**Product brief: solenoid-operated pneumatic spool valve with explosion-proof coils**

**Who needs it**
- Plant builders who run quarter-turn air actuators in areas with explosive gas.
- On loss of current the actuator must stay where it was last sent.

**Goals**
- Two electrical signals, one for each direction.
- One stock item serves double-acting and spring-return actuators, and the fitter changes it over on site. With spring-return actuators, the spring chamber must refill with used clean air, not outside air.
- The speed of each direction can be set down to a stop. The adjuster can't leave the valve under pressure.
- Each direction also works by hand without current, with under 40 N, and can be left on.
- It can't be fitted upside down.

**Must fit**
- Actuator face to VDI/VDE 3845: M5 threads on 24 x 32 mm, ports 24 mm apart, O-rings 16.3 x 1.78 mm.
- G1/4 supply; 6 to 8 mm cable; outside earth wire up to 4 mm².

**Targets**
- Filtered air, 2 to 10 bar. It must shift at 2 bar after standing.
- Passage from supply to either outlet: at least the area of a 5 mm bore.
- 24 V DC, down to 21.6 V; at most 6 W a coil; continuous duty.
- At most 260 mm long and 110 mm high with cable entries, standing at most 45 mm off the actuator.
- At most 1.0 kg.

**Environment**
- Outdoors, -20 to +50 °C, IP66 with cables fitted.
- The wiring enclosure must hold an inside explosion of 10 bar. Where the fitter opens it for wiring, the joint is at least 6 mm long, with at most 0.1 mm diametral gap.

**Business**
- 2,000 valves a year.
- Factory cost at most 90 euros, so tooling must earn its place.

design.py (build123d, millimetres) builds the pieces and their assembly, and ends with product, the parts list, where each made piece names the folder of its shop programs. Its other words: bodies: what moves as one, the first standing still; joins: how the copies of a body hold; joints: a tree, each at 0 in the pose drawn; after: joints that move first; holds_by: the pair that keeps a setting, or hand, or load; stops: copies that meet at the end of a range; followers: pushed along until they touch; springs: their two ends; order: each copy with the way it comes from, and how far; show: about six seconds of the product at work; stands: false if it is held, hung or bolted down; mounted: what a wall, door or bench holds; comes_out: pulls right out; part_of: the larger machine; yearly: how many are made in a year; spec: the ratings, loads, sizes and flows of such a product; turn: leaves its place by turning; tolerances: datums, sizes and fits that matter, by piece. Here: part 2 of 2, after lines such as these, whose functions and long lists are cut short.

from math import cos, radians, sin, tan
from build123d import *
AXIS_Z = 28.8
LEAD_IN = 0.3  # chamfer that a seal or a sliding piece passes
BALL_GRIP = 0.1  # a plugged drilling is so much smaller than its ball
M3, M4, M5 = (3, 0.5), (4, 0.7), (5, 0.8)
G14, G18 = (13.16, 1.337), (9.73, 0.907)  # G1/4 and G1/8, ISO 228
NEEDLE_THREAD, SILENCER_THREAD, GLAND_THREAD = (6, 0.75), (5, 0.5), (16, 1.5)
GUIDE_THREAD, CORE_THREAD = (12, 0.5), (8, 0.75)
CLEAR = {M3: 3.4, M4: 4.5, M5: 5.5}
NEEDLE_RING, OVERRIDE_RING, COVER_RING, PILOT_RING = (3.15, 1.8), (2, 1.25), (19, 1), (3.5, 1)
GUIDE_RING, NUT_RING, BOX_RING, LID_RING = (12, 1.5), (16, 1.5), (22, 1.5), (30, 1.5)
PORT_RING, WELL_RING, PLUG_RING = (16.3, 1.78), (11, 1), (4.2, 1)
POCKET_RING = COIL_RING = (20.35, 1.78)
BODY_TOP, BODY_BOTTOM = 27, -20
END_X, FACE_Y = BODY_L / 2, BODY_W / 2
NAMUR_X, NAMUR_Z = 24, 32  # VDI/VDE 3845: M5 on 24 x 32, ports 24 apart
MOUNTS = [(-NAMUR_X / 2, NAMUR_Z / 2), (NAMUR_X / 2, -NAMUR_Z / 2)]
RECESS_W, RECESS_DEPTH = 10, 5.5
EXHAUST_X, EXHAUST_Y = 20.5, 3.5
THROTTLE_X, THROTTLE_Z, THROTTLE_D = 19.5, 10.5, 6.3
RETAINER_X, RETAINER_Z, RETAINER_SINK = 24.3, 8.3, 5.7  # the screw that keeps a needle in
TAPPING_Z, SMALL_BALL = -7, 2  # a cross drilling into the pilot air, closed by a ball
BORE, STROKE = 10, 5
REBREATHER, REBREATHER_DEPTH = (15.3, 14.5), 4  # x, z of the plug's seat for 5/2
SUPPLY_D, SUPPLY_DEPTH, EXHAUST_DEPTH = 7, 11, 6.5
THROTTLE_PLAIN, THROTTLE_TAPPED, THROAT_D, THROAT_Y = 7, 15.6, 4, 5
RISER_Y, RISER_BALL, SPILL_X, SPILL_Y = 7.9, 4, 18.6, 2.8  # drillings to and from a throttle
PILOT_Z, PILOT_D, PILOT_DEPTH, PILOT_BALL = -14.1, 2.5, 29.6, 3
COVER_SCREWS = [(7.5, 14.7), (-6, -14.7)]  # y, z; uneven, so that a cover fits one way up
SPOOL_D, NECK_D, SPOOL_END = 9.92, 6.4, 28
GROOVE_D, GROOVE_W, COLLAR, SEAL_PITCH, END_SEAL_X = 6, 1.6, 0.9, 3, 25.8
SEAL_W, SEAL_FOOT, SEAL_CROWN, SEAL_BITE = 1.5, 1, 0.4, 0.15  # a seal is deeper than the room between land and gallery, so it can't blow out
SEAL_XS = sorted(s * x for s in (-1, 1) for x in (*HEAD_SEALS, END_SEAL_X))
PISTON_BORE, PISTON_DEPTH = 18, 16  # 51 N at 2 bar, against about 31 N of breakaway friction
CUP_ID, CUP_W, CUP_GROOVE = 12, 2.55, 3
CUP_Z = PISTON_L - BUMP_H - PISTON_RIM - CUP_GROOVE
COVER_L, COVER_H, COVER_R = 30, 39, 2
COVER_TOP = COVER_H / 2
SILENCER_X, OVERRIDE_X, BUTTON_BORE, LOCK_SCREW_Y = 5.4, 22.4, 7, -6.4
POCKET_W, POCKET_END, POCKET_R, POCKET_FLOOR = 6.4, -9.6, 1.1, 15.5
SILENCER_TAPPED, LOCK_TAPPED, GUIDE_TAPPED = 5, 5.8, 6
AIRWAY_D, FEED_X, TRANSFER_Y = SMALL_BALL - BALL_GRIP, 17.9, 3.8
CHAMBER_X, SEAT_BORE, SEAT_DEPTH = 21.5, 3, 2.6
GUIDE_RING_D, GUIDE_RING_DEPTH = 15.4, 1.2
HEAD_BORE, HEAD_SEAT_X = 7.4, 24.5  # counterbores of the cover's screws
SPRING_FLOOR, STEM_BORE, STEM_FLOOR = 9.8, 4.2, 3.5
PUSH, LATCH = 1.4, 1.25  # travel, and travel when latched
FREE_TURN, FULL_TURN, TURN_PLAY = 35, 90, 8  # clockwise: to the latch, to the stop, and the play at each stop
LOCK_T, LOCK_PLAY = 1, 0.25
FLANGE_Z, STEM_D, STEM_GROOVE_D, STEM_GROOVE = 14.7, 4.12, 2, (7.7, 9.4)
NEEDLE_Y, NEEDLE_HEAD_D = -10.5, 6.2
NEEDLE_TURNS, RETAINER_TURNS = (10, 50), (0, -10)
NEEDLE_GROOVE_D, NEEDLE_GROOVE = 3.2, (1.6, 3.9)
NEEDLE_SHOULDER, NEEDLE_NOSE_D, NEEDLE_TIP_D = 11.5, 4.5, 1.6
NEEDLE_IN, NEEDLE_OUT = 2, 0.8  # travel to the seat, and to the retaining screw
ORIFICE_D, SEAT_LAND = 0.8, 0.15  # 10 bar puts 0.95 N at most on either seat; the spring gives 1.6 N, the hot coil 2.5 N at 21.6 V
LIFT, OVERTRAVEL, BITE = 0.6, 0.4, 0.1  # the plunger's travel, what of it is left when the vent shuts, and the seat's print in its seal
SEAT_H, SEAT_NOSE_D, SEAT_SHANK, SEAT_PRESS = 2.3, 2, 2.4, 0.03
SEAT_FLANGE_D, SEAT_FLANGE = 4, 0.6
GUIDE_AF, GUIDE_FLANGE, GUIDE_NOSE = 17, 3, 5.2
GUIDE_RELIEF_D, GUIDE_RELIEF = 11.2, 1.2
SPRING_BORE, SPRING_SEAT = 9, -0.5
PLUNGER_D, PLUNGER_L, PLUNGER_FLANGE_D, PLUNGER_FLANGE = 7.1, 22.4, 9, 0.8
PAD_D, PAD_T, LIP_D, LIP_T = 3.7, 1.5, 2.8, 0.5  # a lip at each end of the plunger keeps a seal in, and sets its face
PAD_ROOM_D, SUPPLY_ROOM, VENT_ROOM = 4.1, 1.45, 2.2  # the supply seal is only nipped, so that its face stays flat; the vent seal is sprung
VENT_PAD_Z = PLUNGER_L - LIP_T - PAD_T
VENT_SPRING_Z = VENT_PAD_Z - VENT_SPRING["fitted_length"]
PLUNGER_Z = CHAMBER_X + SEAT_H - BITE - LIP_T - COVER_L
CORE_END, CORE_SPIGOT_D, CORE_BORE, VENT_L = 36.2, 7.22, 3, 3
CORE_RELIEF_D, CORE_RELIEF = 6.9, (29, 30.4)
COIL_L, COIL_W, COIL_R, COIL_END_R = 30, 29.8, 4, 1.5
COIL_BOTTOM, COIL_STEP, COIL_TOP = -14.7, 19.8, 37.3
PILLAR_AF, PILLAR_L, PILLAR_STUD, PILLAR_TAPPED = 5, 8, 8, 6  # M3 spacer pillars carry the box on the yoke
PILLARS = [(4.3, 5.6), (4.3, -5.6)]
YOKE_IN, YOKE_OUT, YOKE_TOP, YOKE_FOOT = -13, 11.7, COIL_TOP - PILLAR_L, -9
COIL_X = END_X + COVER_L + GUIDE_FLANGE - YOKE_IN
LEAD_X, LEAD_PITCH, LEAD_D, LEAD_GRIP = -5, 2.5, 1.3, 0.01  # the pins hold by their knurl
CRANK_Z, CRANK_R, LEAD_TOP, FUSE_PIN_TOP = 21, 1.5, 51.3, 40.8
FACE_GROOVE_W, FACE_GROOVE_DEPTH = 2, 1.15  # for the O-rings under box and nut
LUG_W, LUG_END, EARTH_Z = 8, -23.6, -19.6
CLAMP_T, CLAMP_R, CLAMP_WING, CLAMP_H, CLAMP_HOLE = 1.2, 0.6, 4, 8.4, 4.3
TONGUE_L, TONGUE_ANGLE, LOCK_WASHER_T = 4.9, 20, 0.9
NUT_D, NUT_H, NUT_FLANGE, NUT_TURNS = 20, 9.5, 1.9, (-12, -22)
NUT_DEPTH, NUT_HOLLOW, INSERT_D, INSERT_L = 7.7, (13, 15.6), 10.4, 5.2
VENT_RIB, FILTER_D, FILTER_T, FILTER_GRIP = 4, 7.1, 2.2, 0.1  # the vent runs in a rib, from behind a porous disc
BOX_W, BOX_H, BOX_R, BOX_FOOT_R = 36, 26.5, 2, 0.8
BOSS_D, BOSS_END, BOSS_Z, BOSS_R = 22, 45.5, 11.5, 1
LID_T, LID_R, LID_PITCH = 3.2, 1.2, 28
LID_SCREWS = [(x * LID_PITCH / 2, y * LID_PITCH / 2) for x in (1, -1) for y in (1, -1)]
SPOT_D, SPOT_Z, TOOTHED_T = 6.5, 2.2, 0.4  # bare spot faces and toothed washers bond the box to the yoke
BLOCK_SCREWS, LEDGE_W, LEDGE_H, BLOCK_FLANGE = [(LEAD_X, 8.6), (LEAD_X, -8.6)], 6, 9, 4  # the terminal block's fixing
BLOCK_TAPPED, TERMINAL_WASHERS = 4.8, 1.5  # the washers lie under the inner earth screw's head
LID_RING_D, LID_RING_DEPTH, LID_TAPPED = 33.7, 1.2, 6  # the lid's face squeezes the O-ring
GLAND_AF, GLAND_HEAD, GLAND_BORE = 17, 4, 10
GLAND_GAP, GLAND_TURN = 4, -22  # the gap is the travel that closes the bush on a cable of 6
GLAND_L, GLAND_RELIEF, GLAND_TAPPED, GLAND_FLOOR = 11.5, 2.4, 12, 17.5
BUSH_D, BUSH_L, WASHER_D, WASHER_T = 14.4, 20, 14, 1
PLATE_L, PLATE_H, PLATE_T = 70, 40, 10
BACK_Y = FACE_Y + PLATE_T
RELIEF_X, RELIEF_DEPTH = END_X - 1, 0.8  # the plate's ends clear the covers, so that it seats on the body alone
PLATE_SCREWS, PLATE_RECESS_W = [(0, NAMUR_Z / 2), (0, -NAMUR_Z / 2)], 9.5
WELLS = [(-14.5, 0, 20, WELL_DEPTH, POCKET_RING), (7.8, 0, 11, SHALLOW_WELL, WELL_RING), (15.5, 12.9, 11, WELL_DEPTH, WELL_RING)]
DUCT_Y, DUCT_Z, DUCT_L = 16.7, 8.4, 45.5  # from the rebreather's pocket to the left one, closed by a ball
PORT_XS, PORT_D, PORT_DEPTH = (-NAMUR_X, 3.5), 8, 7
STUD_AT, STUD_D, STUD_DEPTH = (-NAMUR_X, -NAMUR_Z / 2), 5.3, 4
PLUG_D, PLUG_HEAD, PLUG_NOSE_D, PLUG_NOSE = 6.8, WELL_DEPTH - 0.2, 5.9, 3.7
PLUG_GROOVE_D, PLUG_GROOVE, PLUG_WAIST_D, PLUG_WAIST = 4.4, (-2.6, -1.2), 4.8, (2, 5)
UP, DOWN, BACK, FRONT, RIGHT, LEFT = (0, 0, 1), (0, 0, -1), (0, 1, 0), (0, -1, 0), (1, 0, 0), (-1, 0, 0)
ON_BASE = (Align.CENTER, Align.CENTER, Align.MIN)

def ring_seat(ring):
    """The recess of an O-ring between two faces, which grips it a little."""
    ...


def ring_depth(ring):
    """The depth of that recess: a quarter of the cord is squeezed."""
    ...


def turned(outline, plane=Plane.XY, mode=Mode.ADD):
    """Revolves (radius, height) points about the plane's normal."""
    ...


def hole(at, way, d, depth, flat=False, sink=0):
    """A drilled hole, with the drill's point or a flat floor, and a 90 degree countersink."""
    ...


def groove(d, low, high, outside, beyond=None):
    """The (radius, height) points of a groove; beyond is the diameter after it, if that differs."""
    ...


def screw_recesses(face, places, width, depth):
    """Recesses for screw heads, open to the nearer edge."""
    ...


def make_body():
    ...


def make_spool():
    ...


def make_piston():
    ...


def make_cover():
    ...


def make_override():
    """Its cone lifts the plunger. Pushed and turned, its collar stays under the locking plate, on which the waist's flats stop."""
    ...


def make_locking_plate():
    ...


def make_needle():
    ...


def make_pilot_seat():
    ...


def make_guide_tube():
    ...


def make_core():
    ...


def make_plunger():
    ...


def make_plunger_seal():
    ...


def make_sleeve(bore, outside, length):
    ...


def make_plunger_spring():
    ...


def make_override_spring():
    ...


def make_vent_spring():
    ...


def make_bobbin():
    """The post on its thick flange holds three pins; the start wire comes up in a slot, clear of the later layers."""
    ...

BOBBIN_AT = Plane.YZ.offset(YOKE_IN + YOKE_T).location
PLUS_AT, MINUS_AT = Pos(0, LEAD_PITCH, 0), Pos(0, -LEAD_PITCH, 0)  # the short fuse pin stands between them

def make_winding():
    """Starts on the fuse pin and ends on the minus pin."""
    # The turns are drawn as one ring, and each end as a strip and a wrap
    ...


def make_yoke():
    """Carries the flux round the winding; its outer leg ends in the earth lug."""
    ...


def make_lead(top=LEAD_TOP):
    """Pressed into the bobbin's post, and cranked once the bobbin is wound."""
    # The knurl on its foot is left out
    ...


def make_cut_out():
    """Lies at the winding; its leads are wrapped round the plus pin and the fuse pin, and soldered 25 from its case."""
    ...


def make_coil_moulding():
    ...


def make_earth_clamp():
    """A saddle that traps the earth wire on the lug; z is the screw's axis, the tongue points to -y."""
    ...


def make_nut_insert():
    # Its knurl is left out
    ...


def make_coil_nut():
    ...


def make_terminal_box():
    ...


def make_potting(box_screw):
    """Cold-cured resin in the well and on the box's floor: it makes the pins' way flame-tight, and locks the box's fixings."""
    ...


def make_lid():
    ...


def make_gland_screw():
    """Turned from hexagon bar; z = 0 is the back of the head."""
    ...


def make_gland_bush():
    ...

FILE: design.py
def make_plate():
    with BuildPart() as plate:
        with Locations((0, FACE_Y + PLATE_T / 2, 0)):
            Box(PLATE_L, PLATE_T, PLATE_H)
        # Valve side
        with Locations([(side * PLATE_L / 2, FACE_Y, 0) for side in (1, -1)]):
            Box(PLATE_L - 2 * RELIEF_X, 2 * RELIEF_DEPTH, PLATE_H, mode=Mode.SUBTRACT)
        for x, z, d, depth, ring in WELLS:
            hole((x, FACE_Y, z), BACK, d, depth, flat=True)
            hole((x, FACE_Y, z), BACK, ring_seat(ring), ring_depth(ring), flat=True)
        hole((PLATE_L / 2, DUCT_Y, DUCT_Z), LEFT, RISER_BALL - BALL_GRIP, DUCT_L)
        for x, z in MOUNTS:
            hole((x, FACE_Y, z), BACK, M5[0], PLATE_T)
        screw_recesses(Plane.XZ.offset(-FACE_Y), PLATE_SCREWS, PLATE_RECESS_W, RECESS_DEPTH)
        for x, z in PLATE_SCREWS:
            hole((x, FACE_Y, z), BACK, CLEAR[M5], PLATE_T)
        # Actuator side, to VDI/VDE 3845
        for ring_x, x in zip((-NAMUR_X, 0), PORT_XS):
            hole((ring_x, BACK_Y, 0), FRONT, ring_seat(PORT_RING), ring_depth(PORT_RING), flat=True)
            hole((x, BACK_Y, 0), FRONT, PORT_D, PORT_DEPTH, flat=True)
        hole((STUD_AT[0], BACK_Y, STUD_AT[1]), FRONT, STUD_D, STUD_DEPTH, flat=True)
    return plate.part


def make_conversion_plug():
    """Shuts the rebreather for 5/2, or the left outlet for 3/2; its O-ring holds it in either. z = 0 is the body's face."""
    r, nose = PLUG_D / 2, PLUG_NOSE_D / 2
    with BuildPart() as plug:
        turned([(0, -PLUG_NOSE), (nose - LEAD_IN, -PLUG_NOSE), (nose, LEAD_IN - PLUG_NOSE), *groove(PLUG_GROOVE_D, *PLUG_GROOVE, PLUG_NOSE_D),
                (nose, 0), (r, 0), *groove(PLUG_WAIST_D, *PLUG_WAIST, PLUG_D), (r, PLUG_HEAD), (0, PLUG_HEAD)])
    return plug.part


# Bought parts

def make_o_ring(ring):
    with BuildPart() as o_ring:
        Torus((ring[0] + ring[1]) / 2, ring[1] / 2)
    return o_ring.part


def make_spool_seal():
    """As it sits, stretched a tenth onto its groove's floor: a stiff foot that fills the groove, and a narrow crown."""
    root, crown = GROOVE_D / 2, BORE / 2 + SEAL_BITE - SEAL_CROWN
    flank = [(root, SEAL_W / 2), (root + SEAL_FOOT, SEAL_W / 2), (crown, SEAL_CROWN)]
    with BuildPart() as seal:
        with BuildSketch(Plane.XZ):
            with BuildLine():
                Polyline(*[(r, -z) for r, z in reversed(flank)], *flank)
                ThreePointArc((crown, SEAL_CROWN), (crown + SEAL_CROWN, 0), (crown, -SEAL_CROWN))
            make_face()
        revolve(axis=Axis.Z)
    return seal.part


def make_lip_seal():
    """U-cup 18 x 12 x 2.55; its thin lips, toward +z, spread 0.2 beyond groove and bore."""
    a, b = CUP_ID / 2, PISTON_BORE / 2
    with BuildPart() as cup:
        turned([(a, 0), (b - 0.2, 0), (b + 0.2, CUP_W), (b - 0.3, CUP_W), (b - 0.8, 1), (a + 0.7, 1), (a + 0.3, CUP_W), (a - 0.2, CUP_W)])
    return cup.part


def make_ball(d):
    with BuildPart() as ball:
        Sphere(d / 2)
    return ball.part


def shank(d, length):
    return [(0, -length), (0.38 * d, -length), (d / 2, 0.12 * d - length), (d / 2, 0)]

def hex_socket(af, top, depth):
    with BuildSketch(Plane.XY.offset(top)) as socket:
        RegularPolygon(af / 2, 6, major_radius=False)
    extrude(socket.sketch, -depth, mode=Mode.SUBTRACT)

def make_cap_screw(d, length):
    head, af = {3: (5.5, 2.5), 4: (7, 3), 5: (8.5, 4)}[d]
    with BuildPart() as screw:
        turned([*shank(d, length), (head / 2, 0), (head / 2, 0.9 * d), (0.45 * head, d), (0, d)])
        hex_socket(af, d, 0.55 * d)
    return screw.part


def make_set_screw(d, length):
    with BuildPart() as screw:
        turned([*shank(d, length), (0, 0)])
        hex_socket(d / 2, 0, 0.6 * d)
    return screw.part


def make_pan_screw(d, length, head, rim, height, washers=0):
    with BuildPart() as screw:
        with BuildSketch(Plane.XZ):
            with BuildLine():
                Polyline((0, height), *shank(d, length), (head / 2, 0), (head / 2, rim))
                TangentArc((0, height), (head / 2, rim), tangent=(1, 0))
            make_face()
        revolve(axis=Axis.Z)
        for turn in (0, 90):
            with BuildSketch(Plane.XZ.rotated((0, 0, turn))):
                Polygon((-0.5 * d, height), (-0.15 * d, height - 0.45 * d), (0.15 * d, height - 0.45 * d), (0.5 * d, height), align=None)
            extrude(amount=0.11 * d, both=True, mode=Mode.SUBTRACT)
        if washers:
            Cylinder(1.1 * d, washers, align=(Align.CENTER, Align.CENTER, Align.MAX))
    return screw.part


def make_pillar(tapped=True):
    """Hexagon spacer M3, male and female; z = 0 is its shoulder."""
    with BuildPart() as pillar:
        with BuildSketch():
            RegularPolygon(PILLAR_AF / 2, 6, major_radius=False)
        extrude(amount=PILLAR_L)
        turned([*shank(M3[0], PILLAR_STUD), (0, 0)])
        if tapped:
            hole((0, 0, PILLAR_L), DOWN, M3[0], PILLAR_TAPPED, flat=True)
    return pillar.part


def make_filter():
    with BuildPart() as disc:
        Cylinder(FILTER_D / 2, FILTER_T, align=ON_BASE)
    return disc.part


def make_retainer():
    """DIN 963 M3 x 8; z = 0 is the body's face."""
    with BuildPart() as screw:
        turned([*shank(3, 7.7)[:3], (1.5, -1.35), (2.8, -0.05), (2.8, 0.3), (0, 0.3)])
        with Locations((0, 0, 0.3)):
            Box(6, 0.8, 1.5, mode=Mode.SUBTRACT)
    return screw.part


def make_silencer():
    with BuildPart() as silencer:
        with BuildSketch():
            RegularPolygon(4, 6, major_radius=False)
        extrude(amount=4.6)
        turned([(4, 4.6), (5, 4.6), (5, 4)], mode=Mode.SUBTRACT)
        turned([*shank(5, 4), (3.8, 0), (3.8, 5.4), (3.5, 5.8), (3.2, 5.8), (3.2, 5.6), (0, 5.6)])
        turned([(0, -4), (1.25, -4), (1.25, 2), (3, 4), (3, 5.2), (0, 5.2)], mode=Mode.SUBTRACT)
        with BuildSketch(Plane.XY.offset(5.2)):  # the screen
            for ring in range(1, 5):
                with PolarLocations(0.65 * ring, 6 * ring):
                    Circle(0.2)
        extrude(amount=1, mode=Mode.SUBTRACT)
    return silencer.part


def make_muffler():
    with BuildPart() as muffler:
        turned([*shank(G18[0], 5)[:3], (G18[0] / 2, 0.8), (6.4, 0.8), (7.1, 5.8), (0, 5.8)])
        fillet(muffler.edges().sort_by(Axis.Z)[-1], 1)
        hole((0, 0, -5), UP, 6, 8.5, flat=True)
    return muffler.part


def make_dust_cap():
    with BuildPart() as cap:
        turned([*shank(G14[0], 8), (7.5, 0), (7.5, 1.7), (0, 1.7)])
        hole((0, 0, 1.7), DOWN, 5, 6, flat=True)
    return cap.part


def make_terminal_block():
    """Plus and minus; the wires enter from +x, spring sockets grip the coil's pins from below, and two flanges take screws."""
    with BuildPart() as block:
        Box(9, 4 * LEAD_PITCH, 11, align=ON_BASE)
        with BuildSketch():
            SlotCenterToCenter(2 * BLOCK_SCREWS[0][1], LEDGE_W, rotation=90)
        extrude(amount=BLOCK_FLANGE)
        for side in (1, -1):
            hole((0, side * BLOCK_SCREWS[0][1], 0), UP, CLEAR[M3], BLOCK_FLANGE)
            hole((0, side * LEAD_PITCH, 0), UP, LEAD_D - 0.04, 5.5, flat=True)
            hole((4.5, side * LEAD_PITCH, 7), LEFT, 2.6, 3.4, flat=True)
            hole((2.2, side * LEAD_PITCH, 11), DOWN, 3.2, 2, flat=True)
    return block.part


def facing(at, way, turn=0):
    """A place whose z axis points along way, turned about it."""
    return Plane(at, (0, 1, 0) if way[0] else (1, 0, 0), way).location * Rot(0, 0, turn)


VALVE = Pos(0, 0, AXIS_Z)
ENDS = [VALVE, VALVE * Rot(0, 0, 180)]  # the right end, then the left
SIDES = (1, -1)
COVERS = [end * Pos(END_X, 0, 0) for end in ENDS]
GUIDES = [cover * facing((COVER_L, 0, 0), RIGHT) for cover in COVERS]
COILS = [end * Pos(COIL_X, 0, 0) for end in ENDS]
NUTS = [coil * facing((COIL_L / 2, 0, 0), RIGHT, turn) for coil, turn in zip(COILS, NUT_TURNS)]
BOXES = [coil * Pos(0, 0, COIL_TOP) for coil in COILS]
SPOOL_AT = VALVE * facing((STROKE / 2, 0, 0), RIGHT)
PISTONS = [end * facing((SPOOL_END + side * STROKE / 2, 0, 0), RIGHT) for end, side in zip(ENDS, SIDES)]
NEEDLES = [VALVE * facing((side * THROTTLE_X, NEEDLE_Y, THROTTLE_Z), BACK, -turn) for side, turn in zip(SIDES, NEEDLE_TURNS)]
RETAINERS = [VALVE * facing((side * RETAINER_X, -FACE_Y, RETAINER_Z), FRONT, turn) for side, turn in zip(SIDES, RETAINER_TURNS)]
OVERRIDES = [cover * Pos(OVERRIDE_X, 0, 0) for cover in COVERS]
EARTHS = [coil * facing((YOKE_OUT, 0, EARTH_Z), RIGHT) for coil in COILS]
PLUG_AT = VALVE * facing((REBREATHER[0], FACE_Y, REBREATHER[1]), BACK)
PLUNGERS = [guide * Pos(0, 0, PLUNGER_Z) for guide in GUIDES]
FIXINGS = [[box * Pos(x, y, SPOT_Z + TOOTHED_T) for box in BOXES] for x, y in PILLARS]  # the inner earth's pillars, then the box screws
WELL_SEATS = [VALVE * facing((x, FACE_Y + ring_depth(ring) / 2, z), BACK) for x, z, _, _, ring in WELLS]

if __name__ == "__main__":
    body, spool, piston, cover = make_body(), make_spool(), make_piston(), make_cover()
    override, locking_plate, needle, seat = make_override(), make_locking_plate(), make_needle(), make_pilot_seat()
    guide, core, plunger, pad = make_guide_tube(), make_core(), make_plunger(), make_plunger_seal()
    bobbin, winding, yoke, moulding = make_bobbin(), make_winding(), make_yoke(), make_coil_moulding()
    clamp, nut = make_earth_clamp(), make_coil_nut()
    box, lid, gland, bush = make_terminal_box(), make_lid(), make_gland_screw(), make_gland_bush()
    lid_screw = make_pan_screw(3, 8, head=5.9, rim=0.6, height=1.5)
    box_screw = make_pan_screw(3, 8, head=5.6, rim=1.1, height=2.4)
    terminal_screw = make_pan_screw(3, 6, head=5.6, rim=1.1, height=2.4, washers=TERMINAL_WASHERS)
    earth_screw = make_pan_screw(4, 8, head=8, rim=1.4, height=3.1)
    potting = make_potting(box_screw)
    assembly = Compound(children=[
        VALVE * body,  # Body-1
        SPOOL_AT * spool,  # Spool-1
        *[SPOOL_AT * Pos(0, 0, x) * make_spool_seal() for x in SEAL_XS],  # Spool seal
        *[at * piston for at in PISTONS],  # Piston
        *[at * Pos(0, 0, CUP_Z) * make_lip_seal() for at in PISTONS],  # Lip seal
        *[at * cover for at in COVERS],  # Cover
        *[at * facing((ring_depth(COVER_RING) / 2, 0, 0), RIGHT) * make_o_ring(COVER_RING) for at in COVERS],  # Cover seal
        *[at * facing((ring_depth(PILOT_RING) / 2, 0, PILOT_Z), RIGHT) * make_o_ring(PILOT_RING) for at in COVERS],  # Cover O-ring
        *[at * facing((HEAD_SEAT_X, y, z), RIGHT) * make_cap_screw(4, 30) for at in COVERS for y, z in COVER_SCREWS],  # Cover screw
        *[at * Pos(FEED_X, 0, SMALL_BALL - COVER_TOP) * make_ball(SMALL_BALL) for at in COVERS],  # Small ball
        VALVE * Pos(0, SMALL_BALL / 2 - FACE_Y, TAPPING_Z) * make_ball(SMALL_BALL),  # Small ball-3
        VALVE * Pos(0, 0, BODY_BOTTOM + PILOT_BALL) * make_ball(PILOT_BALL),  # Pilot ball-1
        *[VALVE * Pos(side * THROTTLE_X, RISER_Y, BODY_BOTTOM + RISER_BALL) * make_ball(RISER_BALL) for side in SIDES],  # Riser ball
        VALVE * Pos(PLATE_L / 2 - RISER_BALL, DUCT_Y, DUCT_Z) * make_ball(RISER_BALL),  # Riser ball-3
        *[at * facing((CHAMBER_X, 0, 0), RIGHT) * seat for at in COVERS],  # Pilot seat
        *[at * Pos(SILENCER_X, 0, COVER_TOP) * make_silencer() for at in COVERS],  # Silencer
        *[at * override for at in OVERRIDES],  # Override
        *[at * Pos(0, 0, sum(STEM_GROOVE) / 2) * make_o_ring(OVERRIDE_RING) for at in OVERRIDES],  # Override O-ring
        *[at * Pos(0, 0, SPRING_FLOOR) * make_override_spring() for at in OVERRIDES],  # Override spring
        *[at * Pos(0, LOCK_SCREW_Y, POCKET_FLOOR) * locking_plate for at in OVERRIDES],  # Locking plate
        *[at * Pos(0, LOCK_SCREW_Y, POCKET_FLOOR + LOCK_T) * make_cap_screw(3, 6) for at in OVERRIDES],  # Locking screw
        *[at * needle for at in NEEDLES],  # Needle
        *[at * Pos(0, 0, sum(NEEDLE_GROOVE) / 2) * make_o_ring(NEEDLE_RING) for at in NEEDLES],  # Needle O-ring
        *[at * make_retainer() for at in RETAINERS],  # Retaining screw
        *[VALVE * Pos(side * EXHAUST_X, EXHAUST_Y, BODY_TOP) * make_muffler() for side in SIDES],  # Muffler
        VALVE * Pos(0, 0, BODY_TOP) * make_dust_cap(),  # Dust cap-1
        *[at * guide for at in GUIDES],  # Guide tube
        *[at * Pos(0, 0, -GUIDE_RING_DEPTH / 2) * make_o_ring(GUIDE_RING) for at in GUIDES],  # Guide O-ring
        *[at * core for at in GUIDES],  # Fixed core
        *[at * plunger for at in PLUNGERS],  # Plunger
        *[at * Pos(0, 0, z) * pad for at in PLUNGERS for z in (LIP_T, VENT_PAD_Z)],  # Plunger seal
        *[at * Pos(0, 0, VENT_SPRING_Z) * make_vent_spring() for at in PLUNGERS],  # Vent spring
        *[at * Pos(0, 0, PLUNGER_FLANGE) * make_plunger_spring() for at in PLUNGERS],  # Plunger spring
        *[at * BOBBIN_AT * bobbin for at in COILS],  # Bobbin
        *[at * BOBBIN_AT * winding for at in COILS],  # Winding
        *[at * yoke for at in COILS],  # Yoke
        *[at * Pos(x, y, YOKE_TOP) * make_pillar() for at in COILS for x, y in PILLARS],  # Pillar
        *[at * make_cut_out() for at in COILS],  # Thermal cut-out
        *[at * pole * make_lead() for at in COILS for pole in (PLUS_AT, MINUS_AT)],  # Lead pin
        *[at * make_lead(FUSE_PIN_TOP) for at in COILS],  # Fuse pin
        *[at * moulding for at in COILS],  # Coil moulding
        *[at * Pos(0, 0, ring_depth(COIL_RING) / 2) * make_o_ring(COIL_RING) for at in GUIDES],  # Coil O-ring
        *[at * Pos(0, 0, -FACE_GROOVE_DEPTH / 2) * make_o_ring(NUT_RING) for at in NUTS],  # Nut O-ring
        *[at * nut for at in NUTS],  # Coil nut
        *[at * make_nut_insert() for at in NUTS],  # Nut insert
        *[at * Pos(0, 0, NUT_DEPTH - FILTER_T) * make_filter() for at in NUTS],  # Vent filter
        *[at * clamp for at in EARTHS],  # Earth clamp
        *[at * Pos(0, 0, CLAMP_T) * make_sleeve(4.1, 7.6, LOCK_WASHER_T) for at in EARTHS],  # Spring washer
        *[at * Pos(0, 0, CLAMP_T + LOCK_WASHER_T) * earth_screw for at in EARTHS],  # Earth screw
        *[at * box for at in BOXES],  # Terminal box
        *[at * Pos(0, 0, -FACE_GROOVE_DEPTH / 2) * make_o_ring(BOX_RING) for at in BOXES],  # Box O-ring
        *[at * Pos(x, y, SPOT_Z) * make_sleeve(3.2, 6, TOOTHED_T) for at in BOXES for x, y in PILLARS],  # Toothed washer
        *[at * make_pillar() for at in FIXINGS[0]],  # Earth pillar
        *[at * Pos(0, 0, PILLAR_L + TERMINAL_WASHERS) * terminal_screw for at in FIXINGS[0]],  # Inner earth screw
        *[at * box_screw for at in FIXINGS[1]],  # Box screw
        *[at * potting for at in BOXES],  # Potting
        *[at * Pos(LEAD_X, 0, LEDGE_H) * make_terminal_block() for at in BOXES],  # Terminal block
        *[at * Pos(x, y, LEDGE_H + BLOCK_FLANGE) * box_screw for at in BOXES for x, y in BLOCK_SCREWS],  # Block screw
        *[at * Pos(0, 0, BOX_H) * lid for at in BOXES],  # Lid
        *[at * Pos(0, 0, BOX_H - LID_RING_DEPTH / 2) * make_o_ring(LID_RING) for at in BOXES],  # Lid O-ring
        *[at * Pos(x, y, BOX_H + LID_T) * lid_screw for at in BOXES for x, y in LID_SCREWS],  # Lid screw
        *[at * facing((GLAND_FLOOR, 0, BOSS_Z), RIGHT) * bush for at in BOXES],  # Gland bush
        *[at * facing((BOSS_END + GLAND_GAP - GLAND_L, 0, BOSS_Z), LEFT) * make_sleeve(GLAND_BORE, WASHER_D, WASHER_T) for at in BOXES],  # Gland washer
        *[at * facing((BOSS_END + GLAND_GAP, 0, BOSS_Z), RIGHT, GLAND_TURN) * gland for at in BOXES],  # Gland screw
        VALVE * make_plate(),  # Intermediate plate-1
        *[VALVE * facing((x, RECESS_DEPTH - FACE_Y, z), FRONT) * make_cap_screw(5, 25) for x, z in MOUNTS],  # Mounting screw
        *[VALVE * facing((x, FACE_Y + RECESS_DEPTH, z), FRONT) * make_cap_screw(5, 10) for x, z in PLATE_SCREWS],  # Plate screw
        VALVE * facing((STUD_AT[0], BACK_Y - STUD_DEPTH + 1, STUD_AT[1]), FRONT) * make_set_screw(5, 8),  # Coding screw-1
        *[VALVE * facing((x, BACK_Y - ring_depth(PORT_RING) + PORT_RING[1] / 2, 0), BACK) * make_o_ring(PORT_RING) for x in (-NAMUR_X, 0)],  # Port O-ring
        WELL_SEATS[0] * make_o_ring(POCKET_RING),  # Pocket O-ring-1
        *[at * make_o_ring(WELL_RING) for at in WELL_SEATS[1:]],  # Well O-ring
        PLUG_AT * make_conversion_plug(),  # Conversion plug-1
        PLUG_AT * Pos(0, 0, sum(PLUG_GROOVE) / 2) * make_o_ring(PLUG_RING),  # Plug O-ring-1
    ])


def made(folder, material, finish, **more):
    return {"folder": folder, "material": material, "finish": finish, **more}


def thread(size, male, start, end):
    return {"male": male, "d": size[0], "pitch": size[1], "from": start, "to": end}


def o_ring(ring):
    return {"bought": f"ORING {ring[0]}x{ring[1]}", "material": "rubber NBR", "finish": "black rubber"}


def stainless(name, **more):
    return {"bought": name, "material": "stainless steel 304", "finish": "stainless steel", **more}


def special(name, material, finish, size, length, start=0):
    """A bought part with a thread toward -z."""
    return {"bought": name, "material": material, "finish": finish, "threads": [thread(size, True, [0, 0, start], [0, 0, -length])]}


def point(place, *at):
    return list((place * Pos(*at)).position)


def put(way, travel, *copies, **more):
    return {"put": list(copies), "from": list(way), "travel": travel, **more}


def both(name, n):
    """The two copies of a piece that belong to end n."""
    return [f"{name}-{2 * n - 1}", f"{name}-{2 * n}"]

def end_steps(n, side):
    """Builds cover, guide and coil of one end aside, and fits them to the body."""
    out, inward = (side, 0, 0), (-side, 0, 0)
    pair = lambda name: both(name, n)
    return [
        {"group": f"piston {n}", "steps": [{"put": [f"Piston-{n}"]}, put(out, 8, f"Lip seal-{n}")]},
        {"group": f"override {n}", "steps": [{"put": [f"Override-{n}"]}, put(DOWN, 8, f"Override O-ring-{n}"),
                                             put((0, -side, 0), 8, f"Locking plate-{n}")]},
        {"group": f"cover {n}", "steps": [
            {"put": [f"Cover-{n}"]}, put(DOWN, 5, f"Small ball-{n}"), put(out, 15, f"Pilot seat-{n}"), put(UP, 12, f"Override spring-{n}"),
            put(UP, 20, f"@override {n}"), put(UP, 12, f"Locking screw-{n}"), put(UP, 8, f"Silencer-{n}"),
            put(inward, 20, f"@piston {n}"), put(inward, 10, f"Cover seal-{n}", f"Cover O-ring-{n}")]},
        put(out, 15, f"@cover {n}"), put(out, 40, *pair("Cover screw")),
        {"group": f"plunger {n}", "steps": [{"put": [f"Plunger-{n}"]}, put(inward, 4, pair("Plunger seal")[0]), put(out, 10, f"Vent spring-{n}"),
                                            put(out, 4, pair("Plunger seal")[1]), put(out, 25, f"Plunger spring-{n}")]},
        {"group": f"guide {n}", "steps": [{"put": [f"Guide tube-{n}"]}, put(out, 8, f"Fixed core-{n}"), put(inward, 8, f"Guide O-ring-{n}"),
                                          put(inward, 25, f"@plunger {n}")]},
        put(out, 12, f"@guide {n}"),
        {"group": f"yoke {n}", "steps": [{"put": [f"Yoke-{n}"]}, put(UP, 10, *pair("Pillar"))]},
        {"group": f"coil {n}", "steps": [
            {"put": [f"Bobbin-{n}"]}, put(UP, 10, *pair("Lead pin"), f"Fuse pin-{n}"), {"put": [f"Winding-{n}"], "in_place": "wound"},
            put(UP, 70, f"@yoke {n}"), put(UP, 70, f"Coil moulding-{n}"), put(UP, 40, f"Thermal cut-out-{n}"), put(UP, 15, f"Box O-ring-{n}"),
            put(UP, 20, f"Terminal box-{n}"), put(UP, 30, *pair("Toothed washer")), put(UP, 35, f"Earth pillar-{n}", f"Box screw-{n}"),
            {"put": [f"Potting-{n}"], "in_place": "poured"}, put(UP, 30, f"Terminal block-{n}"),
            put(UP, 25, *pair("Block screw"), f"Inner earth screw-{n}"),
            put(out, 32, f"Gland bush-{n}"), put(out, 15, f"Gland washer-{n}"), put(out, 12, f"Gland screw-{n}"),
            put(UP, 5, f"Lid O-ring-{n}"), put(UP, 12, f"Lid-{n}"), put(UP, 12, *[f"Lid screw-{4 * n - k}" for k in range(4)]),
            put(out, 8, f"Earth clamp-{n}"), put(out, 5, f"Spring washer-{n}"), put(out, 10, f"Earth screw-{n}")]},
        {"group": f"nut {n}", "steps": [{"put": [f"Nut insert-{n}"]}, put(out, 10, f"Coil nut-{n}"), put(inward, 10, f"Vent filter-{n}")]},
        put(out, 40, f"Coil O-ring-{n}"), put(out, 40, f"@coil {n}"), put(out, 10, f"Nut O-ring-{n}"), put(out, 10, f"@nut {n}"),
        {"group": f"needle {n}", "steps": [{"put": [f"Needle-{n}"]}, put(FRONT, 5, f"Needle O-ring-{n}")]},
        put(FRONT, 20, f"@needle {n}"), put(UP, 10, f"Muffler-{n}"),
        put(FRONT, 12, f"Retaining screw-{n}"),  # set with thread lock, as is the locking screw
    ]


def turns(travel):
    return 360 * travel / NEEDLE_THREAD[1]


EACH = list(zip((1, 2), SIDES))
ALUMINIUM, STAINLESS, BRASS = "aluminium 6061-T6", "stainless steel 304", "brass C360"
GREY_PLASTIC, GREY_PAINT = "#55585e plastic", "#55585e paint"  # colours
SUPPLY = point(VALVE, 0, 0, BODY_TOP - SUPPLY_DEPTH)
OUTLETS = [point(VALVE, x, BACK_Y - 2, 0) for x in reversed(PORT_XS)]
EXHAUSTS = [point(VALVE, side * EXHAUST_X, EXHAUST_Y, BODY_TOP - EXHAUST_DEPTH) for side in SIDES]

PILLAR = {"bought": "hexagon spacer pillar M3 x 8, male and female", "material": "free-cutting steel 11SMnPb30", "finish": "zinc steel",
          "threads": [thread(M3, True, [0, 0, 0], [0, 0, -PILLAR_STUD]), thread(M3, False, [0, 0, PILLAR_L], [0, 0, PILLAR_L - PILLAR_TAPPED])]}
PIN = {"bought": f"tinned brass bobbin pin {LEAD_D} mm with a knurled foot", "material": "brass C260", "finish": "tin"}

product = {
    "name": "Double-solenoid 5/2 pneumatic spool valve, NAMUR, with explosion-proof coils",
    "yearly": 2000,
    "pieces": {
        "Body": made("body", ALUMINIUM, "aluminium", threads=[thread(G14, False, [0, 0, BODY_TOP], [0, 0, BODY_TOP - SUPPLY_DEPTH])] + [
            thread(NEEDLE_THREAD, False, [s * THROTTLE_X, THROTTLE_PLAIN - FACE_Y, THROTTLE_Z], [s * THROTTLE_X, THROTTLE_TAPPED - FACE_Y, THROTTLE_Z])
            for s in SIDES]),
        "Spool": made("spool", ALUMINIUM, "aluminium"),
        "Piston": made("piston", "acetal (POM)", "white plastic"),
        "Cover": made("cover", ALUMINIUM, "aluminium", threads=[
            thread(GUIDE_THREAD, False, [COVER_L - GUIDE_RING_DEPTH, 0, 0], [COVER_L - GUIDE_TAPPED, 0, 0])]),
        "Pilot seat": made("pilot_seat", BRASS, "brass"),
        "Override": made("override", BRASS, "brass"),
        "Override spring": made("override_spring", STAINLESS, "stainless steel"),
        "Locking plate": made("locking_plate", STAINLESS, "stainless steel"),
        "Needle": made("needle", BRASS, "brass", threads=[thread(NEEDLE_THREAD, True, [0, 0, NEEDLE_GROOVE[1]], [0, 0, NEEDLE_SHOULDER])]),
        "Guide tube": made("guide_tube", STAINLESS, "stainless steel", threads=[
            thread(GUIDE_THREAD, True, [0, 0, -GUIDE_NOSE], [0, 0, -GUIDE_RELIEF])]),
        "Fixed core": made("fixed_core", "stainless steel 430", "stainless steel", threads=[
            thread(CORE_THREAD, True, [0, 0, CORE_RELIEF[1]], [0, 0, CORE_END])]),
        "Plunger": made("plunger", "stainless steel 430", "stainless steel"),  # like the core, from magnetically annealed bar
        "Plunger seal": made("plunger_seal", "rubber NBR", "black rubber"),  # 80 Shore A, from sheet held to 0.1
        "Plunger spring": made("plunger_spring", STAINLESS, "stainless steel"),
        "Vent spring": made("vent_spring", STAINLESS, "stainless steel"),
        "Bobbin": made("bobbin", "PBT-GF30 V0", "white plastic"),
        "Yoke": made("yoke", "steel DC01", "zinc steel"),
        "Coil moulding": made("coil_moulding", "bakelite", GREY_PLASTIC),  # transfer-moulded hot, before the cut-out goes in
        "Coil nut": made("coil_nut", "PA6-GF30", GREY_PLASTIC),
        "Earth clamp": made("earth_clamp", "steel DC01", "zinc steel"),
        "Terminal box": made("terminal_box", "aluminium A380", GREY_PAINT, threads=[
            thread(GLAND_THREAD, False, [BOSS_END, 0, BOSS_Z], [BOSS_END - GLAND_TAPPED, 0, BOSS_Z])]),
        "Lid": made("lid", "aluminium A380", GREY_PAINT),
        "Gland screw": made("gland_screw", BRASS, "brass", threads=[
            thread(GLAND_THREAD, True, [0, 0, -GLAND_L], [0, 0, -GLAND_RELIEF])]),
        "Gland bush": made("gland_bush", "rubber NBR", "black rubber"),
        "Intermediate plate": made("plate", ALUMINIUM, "aluminium"),
        "Conversion plug": made("conversion_plug", "acetal (POM)", "white plastic"),
        # The wire is bought, and the maker winds it
        "Winding": {"bought": "enamelled copper wire 0.16, class 200, 3000 turns, 143 ohm, 24 V 4 W", "material": "copper", "finish": "copper", "grams": 30},
        "Thermal cut-out": {"bought": "one-time thermal fuse 130 C 1 A, insulated case, radial leads", "material": "copper", "finish": "tin", "grams": 0.3},
        "Lead pin": PIN, "Fuse pin": PIN, "Pillar": PILLAR, "Earth pillar": PILLAR,
        "Terminal block": {"bought": "plug-on screw terminal block with fixing flanges, for 1.3 mm pins, 2-way, 5 pitch, 250 V 10 A",
                           "finish": "green plastic", "grams": 3},
        "Potting": {"bought": "cold-curing epoxy potting resin", "finish": "black plastic", "grams": 3},
        "Vent filter": {"bought": "porous water-repellent sintered PE vent filter disc 7.1 x 2.2", "material": "HDPE", "finish": "white plastic"},
        "Nut insert": {"bought": "knurled brass moulding insert M8 x 0.75", "material": BRASS, "finish": "brass",
                       "threads": [thread(CORE_THREAD, False, [0, 0, 0], [0, 0, INSERT_L])]},
        "Lip seal": {"bought": "pneumatic piston U-cup seal 18 x 12 x 2.55", "material": "rubber NBR", "finish": "black rubber"},
        "Spool seal": {"bought": "pneumatic spool profile seal 10 x 6 x 1.5, 80 Shore A", "material": "rubber NBR", "finish": "black rubber"},  # greased
        "Needle O-ring": o_ring(NEEDLE_RING), "Override O-ring": o_ring(OVERRIDE_RING),
        "Cover seal": o_ring(COVER_RING), "Cover O-ring": o_ring(PILOT_RING), "Coil O-ring": o_ring(COIL_RING), "Well O-ring": o_ring(WELL_RING),
        "Guide O-ring": o_ring(GUIDE_RING), "Port O-ring": o_ring(PORT_RING), "Pocket O-ring": o_ring(POCKET_RING),
        "Plug O-ring": o_ring(PLUG_RING), "Box O-ring": o_ring(BOX_RING), "Lid O-ring": o_ring(LID_RING), "Nut O-ring": o_ring(NUT_RING),
        "Small ball": stainless(f"BALL {SMALL_BALL}"), "Pilot ball": stainless(f"BALL {PILOT_BALL}"), "Riser ball": stainless(f"BALL {RISER_BALL}"),
        "Cover screw": stainless("ISO4762 M4x30"), "Locking screw": stainless("ISO4762 M3x6"), "Mounting screw": stainless("ISO4762 M5x25"),
        "Plate screw": stainless("ISO4762 M5x10", hosted=True), "Coding screw": stainless("ISO4026 M5x8", hosted=True),
        "Box screw": stainless("ISO7045 M3x8"), "Block screw": stainless("ISO7045 M3x8"),
        "Earth screw": stainless("ISO7045 M4x8"),  # through the whole lug with 4 mm2 under the clamp
        "Inner earth screw": special("terminal screw M3 x 6 with captive spring and clamp washers", STAINLESS, "stainless steel", M3, 6, -TERMINAL_WASHERS),
        "Toothed washer": stainless("serrated lock washer DIN 6798 A for M3"),  # drawn flat
        "Spring washer": stainless("spring lock washer DIN 127 for M4"),  # drawn as a closed flat ring
        "Gland washer": {"bought": "sealing ring DIN 7603 A 10 x 14 x 1", "material": "aluminium 1050-H14", "finish": "aluminium"},
        "Lid screw": special("low pan-head screw M3 x 8, cross recess", STAINLESS, "stainless steel", M3, 8),
        "Retaining screw": special("slotted countersunk screw DIN 963 M3 x 8", STAINLESS, "stainless steel", M3, 7.7, -1.35),
        "Silencer": special("breather silencer M5 x 0.5 with screen", BRASS, "brass", SILENCER_THREAD, 4),
        "Muffler": special("porous sintered bronze exhaust muffler G1/8", "sintered bronze", "bronze", G18, 5),
        "Dust cap": special("screw-in protection plug G1/4", "LDPE", "light grey plastic", G14, 8),
    },
    # The fitter also turns the coil nuts and gland screws, swivels a slackened coil, and moves the conversion plug
    # to the outlet for 3/2; these stand fixed with the frame
    "bodies": {
        "frame": ["Body-1"],
        "dust cap": ["Dust cap-1"],
        "spool": ["Spool-1", *[f"Spool seal-{k}" for k in range(1, 7)]],
        **{f"piston {n}": [f"Piston-{n}", f"Lip seal-{n}"] for n in (1, 2)},
        **{f"plunger {n}": [f"Plunger-{n}", f"Plunger seal-{2 * n - 1}", f"Vent spring-{n}"] for n in (1, 2)},
        **{f"vent seal {n}": [f"Plunger seal-{2 * n}"] for n in (1, 2)},
        **{f"override {n}": [f"Override-{n}", f"Override O-ring-{n}"] for n in (1, 2)},
        **{f"needle {n}": [f"Needle-{n}", f"Needle O-ring-{n}"] for n in (1, 2)},
    },
    "joins": [
        ["Small ball-3", "Body-1", "press"], ["Pilot ball-1", "Body-1", "press"],
        *[[f"Port O-ring-{n}", "Intermediate plate-1", "press"] for n in (1, 2)],
        *[[f"{a}-{n}", f"{b}-{n}", how] for n in (1, 2) for a, b, how in [
            ("Small ball", "Cover", "press"), ("Pilot seat", "Cover", "press"),
            ("Fixed core", "Guide tube", "press"), ("Fixed core", "Guide tube", "weld"),  # the weld is a laser seam
            ("Winding", "Bobbin", "linked"), ("Fuse pin", "Bobbin", "press"), ("Fuse pin", "Winding", "solder"), ("Thermal cut-out", "Fuse pin", "solder"),
            *[("Potting", held, "glue") for held in ("Terminal box", "Coil moulding", "Thermal cut-out")],
            ("Coil nut", "Nut insert", "overmould"), ("Vent filter", "Coil nut", "press"),
            *[("Coil moulding", insert, "overmould") for insert in ("Yoke", "Bobbin", "Winding", "Fuse pin")]]],
        *[[f"{a}-{n}", pin, how] for n in (1, 2) for pin in both("Lead pin", n)
          for a, how in (("Bobbin", "press"), ("Coil moulding", "overmould"), ("Terminal block", "press"))],
        *[[f"{a}-{n}", pin, "solder"] for n in (1, 2) for a, pin in zip(("Thermal cut-out", "Winding"), both("Lead pin", n))],
        *[[f"Coil moulding-{n}", pillar, "overmould"] for n in (1, 2) for pillar in both("Pillar", n)],
        *[[f"Riser ball-{n}", "Body-1", "press"] for n in (1, 2)], ["Riser ball-3", "Intermediate plate-1", "press"],
    ],
    "joints": [
        {"name": "spool", "type": "slide", "on": "frame", "moves": "spool", "at": point(SPOOL_AT, 0, 0, 0), "axis": LEFT, "range": [0, STROKE],
         "holds_by": ["Spool seal-1", "Body-1"]},
        {"name": "dust cap", "type": "screw", "on": "frame", "moves": "dust cap", "at": point(VALVE, 0, 0, BODY_TOP), "axis": UP, "pitch": G14[1],
         "range": [0, 7 * 360], "comes_out": True},
        *[joint for n, side in EACH for joint in [
            {"name": f"piston {n}", "type": "slide", "on": "frame", "moves": f"piston {n}", "at": point(PISTONS[n - 1], 0, 0, CUP_Z),
             "axis": LEFT, "range": [0, STROKE]},
            {"name": f"plunger {n}", "type": "slide", "on": "frame", "moves": f"plunger {n}", "at": point(GUIDES[n - 1], 0, 0, 0),
             "axis": [side, 0, 0], "range": [0, LIFT]},
            {"name": f"vent seal {n}", "type": "slide", "on": f"plunger {n}", "moves": f"vent seal {n}", "at": point(PLUNGERS[n - 1], 0, 0, VENT_PAD_Z),
             "axis": [-side, 0, 0], "range": [0, VENT_ROOM - PAD_T], "after": {f"plunger {n}": LIFT}},
            {"name": f"override {n}", "type": "turn-slide", "on": "frame", "moves": f"override {n}", "at": point(OVERRIDES[n - 1], 0, 0, FLANGE_Z),
             "axis": DOWN, "range": {"slide": [0, PUSH], "turn": [-TURN_PLAY, FULL_TURN + TURN_PLAY]}, "after": {f"override {n}.slide": PUSH}},
            {"name": f"needle {n}", "type": "screw", "on": "frame", "moves": f"needle {n}", "at": point(NEEDLES[n - 1], 0, 0, 0), "axis": BACK,
             "pitch": NEEDLE_THREAD[1], "range": [-turns(NEEDLE_OUT), turns(NEEDLE_IN)], "holds_by": [f"Needle O-ring-{n}", "Body-1"]}]],
    ],
    "stops": [stop for n, side in EACH for stop in [
        {"joint": f"piston {n}", "at": 0 if side > 0 else STROKE, "between": [f"Piston-{n}", f"Cover-{n}"]},
        {"joint": f"plunger {n}", "at": LIFT, "between": [f"Plunger-{n}", f"Fixed core-{n}"]},
        *[{"joint": f"override {n}.{move}", "at": at, "between": [f"Override-{n}", f"Locking plate-{n}"]}
          for move, at in (("slide", 0), ("slide", PUSH), ("turn", -TURN_PLAY), ("turn", FULL_TURN + TURN_PLAY))],
        {"joint": f"needle {n}", "at": turns(NEEDLE_IN), "between": [f"Needle-{n}", "Body-1"]},
        {"joint": f"needle {n}", "at": -turns(NEEDLE_OUT), "between": [f"Needle-{n}", f"Retaining screw-{n}"]}]],
    # Pilot air, not a spring, drives a piston against the spool, and the spool pushes the other one back
    "followers": [follower for n, side in EACH for follower in [
        {"joint": f"piston {n}", "between": [f"Piston-{n}", "Spool-1"], "toward": side},
        {"joint": f"plunger {n}", "between": [f"Plunger-{n}", f"Override-{n}"], "toward": -1},
        {"joint": f"vent seal {n}", "between": [f"Plunger seal-{2 * n}", f"Fixed core-{n}"], "toward": -1}]],
    "springs": [spring for n in (1, 2) for spring in [
        {"copy": f"Plunger spring-{n}", "from": ["frame", point(GUIDES[n - 1], 0, 0, SPRING_SEAT)],
         "to": [f"plunger {n}", point(PLUNGERS[n - 1], 0, 0, PLUNGER_FLANGE)]},
        {"copy": f"Vent spring-{n}", "from": [f"plunger {n}", point(PLUNGERS[n - 1], 0, 0, VENT_SPRING_Z)],
         "to": [f"vent seal {n}", point(PLUNGERS[n - 1], 0, 0, VENT_PAD_Z)]},
        {"copy": f"Override spring-{n}", "from": ["frame", point(OVERRIDES[n - 1], 0, 0, SPRING_FLOOR)],
         "to": [f"override {n}", point(OVERRIDES[n - 1], 0, 0, FLANGE_Z)]}]],
    "order": [
        {"put": ["Body-1"]}, put(FRONT, 5, "Small ball-3"), put(DOWN, 8, "Pilot ball-1", "Riser ball-1", "Riser ball-2"),
        {"group": "spool", "steps": [{"put": ["Spool-1"]}, *[put(LEFT, 30, f"Spool seal-{k}") for k in (3, 2, 1)],
                                     *[put(RIGHT, 30, f"Spool seal-{k}") for k in (4, 5, 6)]]},
        put(RIGHT, 65, "@spool"),
        *end_steps(1, 1), *end_steps(2, -1), put(UP, 12, "Dust cap-1"),
        {"group": "plug", "steps": [{"put": ["Conversion plug-1"]}, put(FRONT, 5, "Plug O-ring-1")]}, put(BACK, 8, "@plug"),
        # On site the coding screw and the plate screws go into the actuator, which isn't drawn
        {"group": "plate", "steps": [{"put": ["Intermediate plate-1"]}, put(RIGHT, 8, "Riser ball-3"),
                                     put(BACK, 5, "Port O-ring-1", "Port O-ring-2", "Coding screw-1"), put(FRONT, 20, "Plate screw-1", "Plate screw-2"),
                                     put(FRONT, 5, "Pocket O-ring-1", "Well O-ring-1", "Well O-ring-2")]},
        put(BACK, 10, "@plate"), put(FRONT, 35, "Mounting screw-1", "Mounting screw-2"),
    ],
    "show": [
        {"move": {"override 1.slide": PUSH}, "seconds": 0.5}, {"move": {"spool": STROKE, "override 1.turn": FULL_TURN}, "seconds": 0.8},
        {"move": {"override 1.turn": 0}, "seconds": 0.6}, {"move": {"override 1.slide": 0}, "seconds": 0.4},
        {"move": {"override 2.slide": PUSH}, "seconds": 0.5}, {"move": {"spool": 0}, "seconds": 0.8},
        {"move": {"override 2.slide": 0}, "seconds": 0.4},
        {"move": {"needle 1": 720, "needle 2": 720}, "seconds": 1.2}, {"move": {"needle 1": 0, "needle 2": 0}, "seconds": 1},
    ],
    # With the core set to a gauge, these sizes alone decide the plunger's lift, and how far the override raises it
    "tolerances": {
        "Cover": {"general": "ISO 2768-mK", "datums": [[COVER_L, 0, COVER_TOP / 2], [CHAMBER_X - 1, SEAT_BORE / 2, 0], [COVER_L / 2, FACE_Y, 0]],
                  "features": [{"at": [CHAMBER_X, -TRANSFER_Y, 0], "place": 0.04},
                               {"at": [OVERRIDE_X, 0, SPRING_FLOOR - 2], "size": "H7", "position": 0.1}]},
        "Pilot seat": {"general": "ISO 2768-fH", "datums": [[(SEAT_BORE + SEAT_FLANGE_D) / 4, 0, 0]],
                       "features": [{"at": [(ORIFICE_D + SEAT_LAND) / 2, 0, SEAT_H], "place": 0.03}]},
        "Plunger": {"general": "ISO 2768-fH"}, "Fixed core": {"general": "ISO 2768-fH"},
    },
    "stands": False, "mounted": ["Intermediate plate-1"], "part_of": "pneumatic quarter-turn actuator",
    "spec": {
        "volts": 24, "watts": 4, "ip": 66, "size": [259, None, 98], "celsius": [-20, 50],  # IP66 once the fitter's cables are clamped
        "mates": [["Body-1", "G1/4"], ["Intermediate plate-1", f"holes {NAMUR_Z}"]],
        "loads": [{"in": "Body-1", "bar": 10}, {"in": "Cover-1", "bar": 10}, {"in": "Guide tube-1", "bar": 10}],
        "flows": [
            {"of": "air", "bar": 10, "in": SUPPLY, "out": OUTLETS[0], "open": {"spool": 0}, "shut": {"spool": STROKE}, "bore": 5},
            {"of": "air", "bar": 10, "in": SUPPLY, "out": OUTLETS[1], "open": {"spool": STROKE}, "shut": {"spool": 0}, "bore": 5},
            {"of": "air", "bar": 10, "in": OUTLETS[0], "out": EXHAUSTS[0], "open": {"spool": STROKE}, "shut": {"spool": 0}},
            {"of": "air", "bar": 10, "in": OUTLETS[1], "out": EXHAUSTS[1], "open": {"spool": 0}, "shut": {"spool": STROKE}},
        ],
    },
}
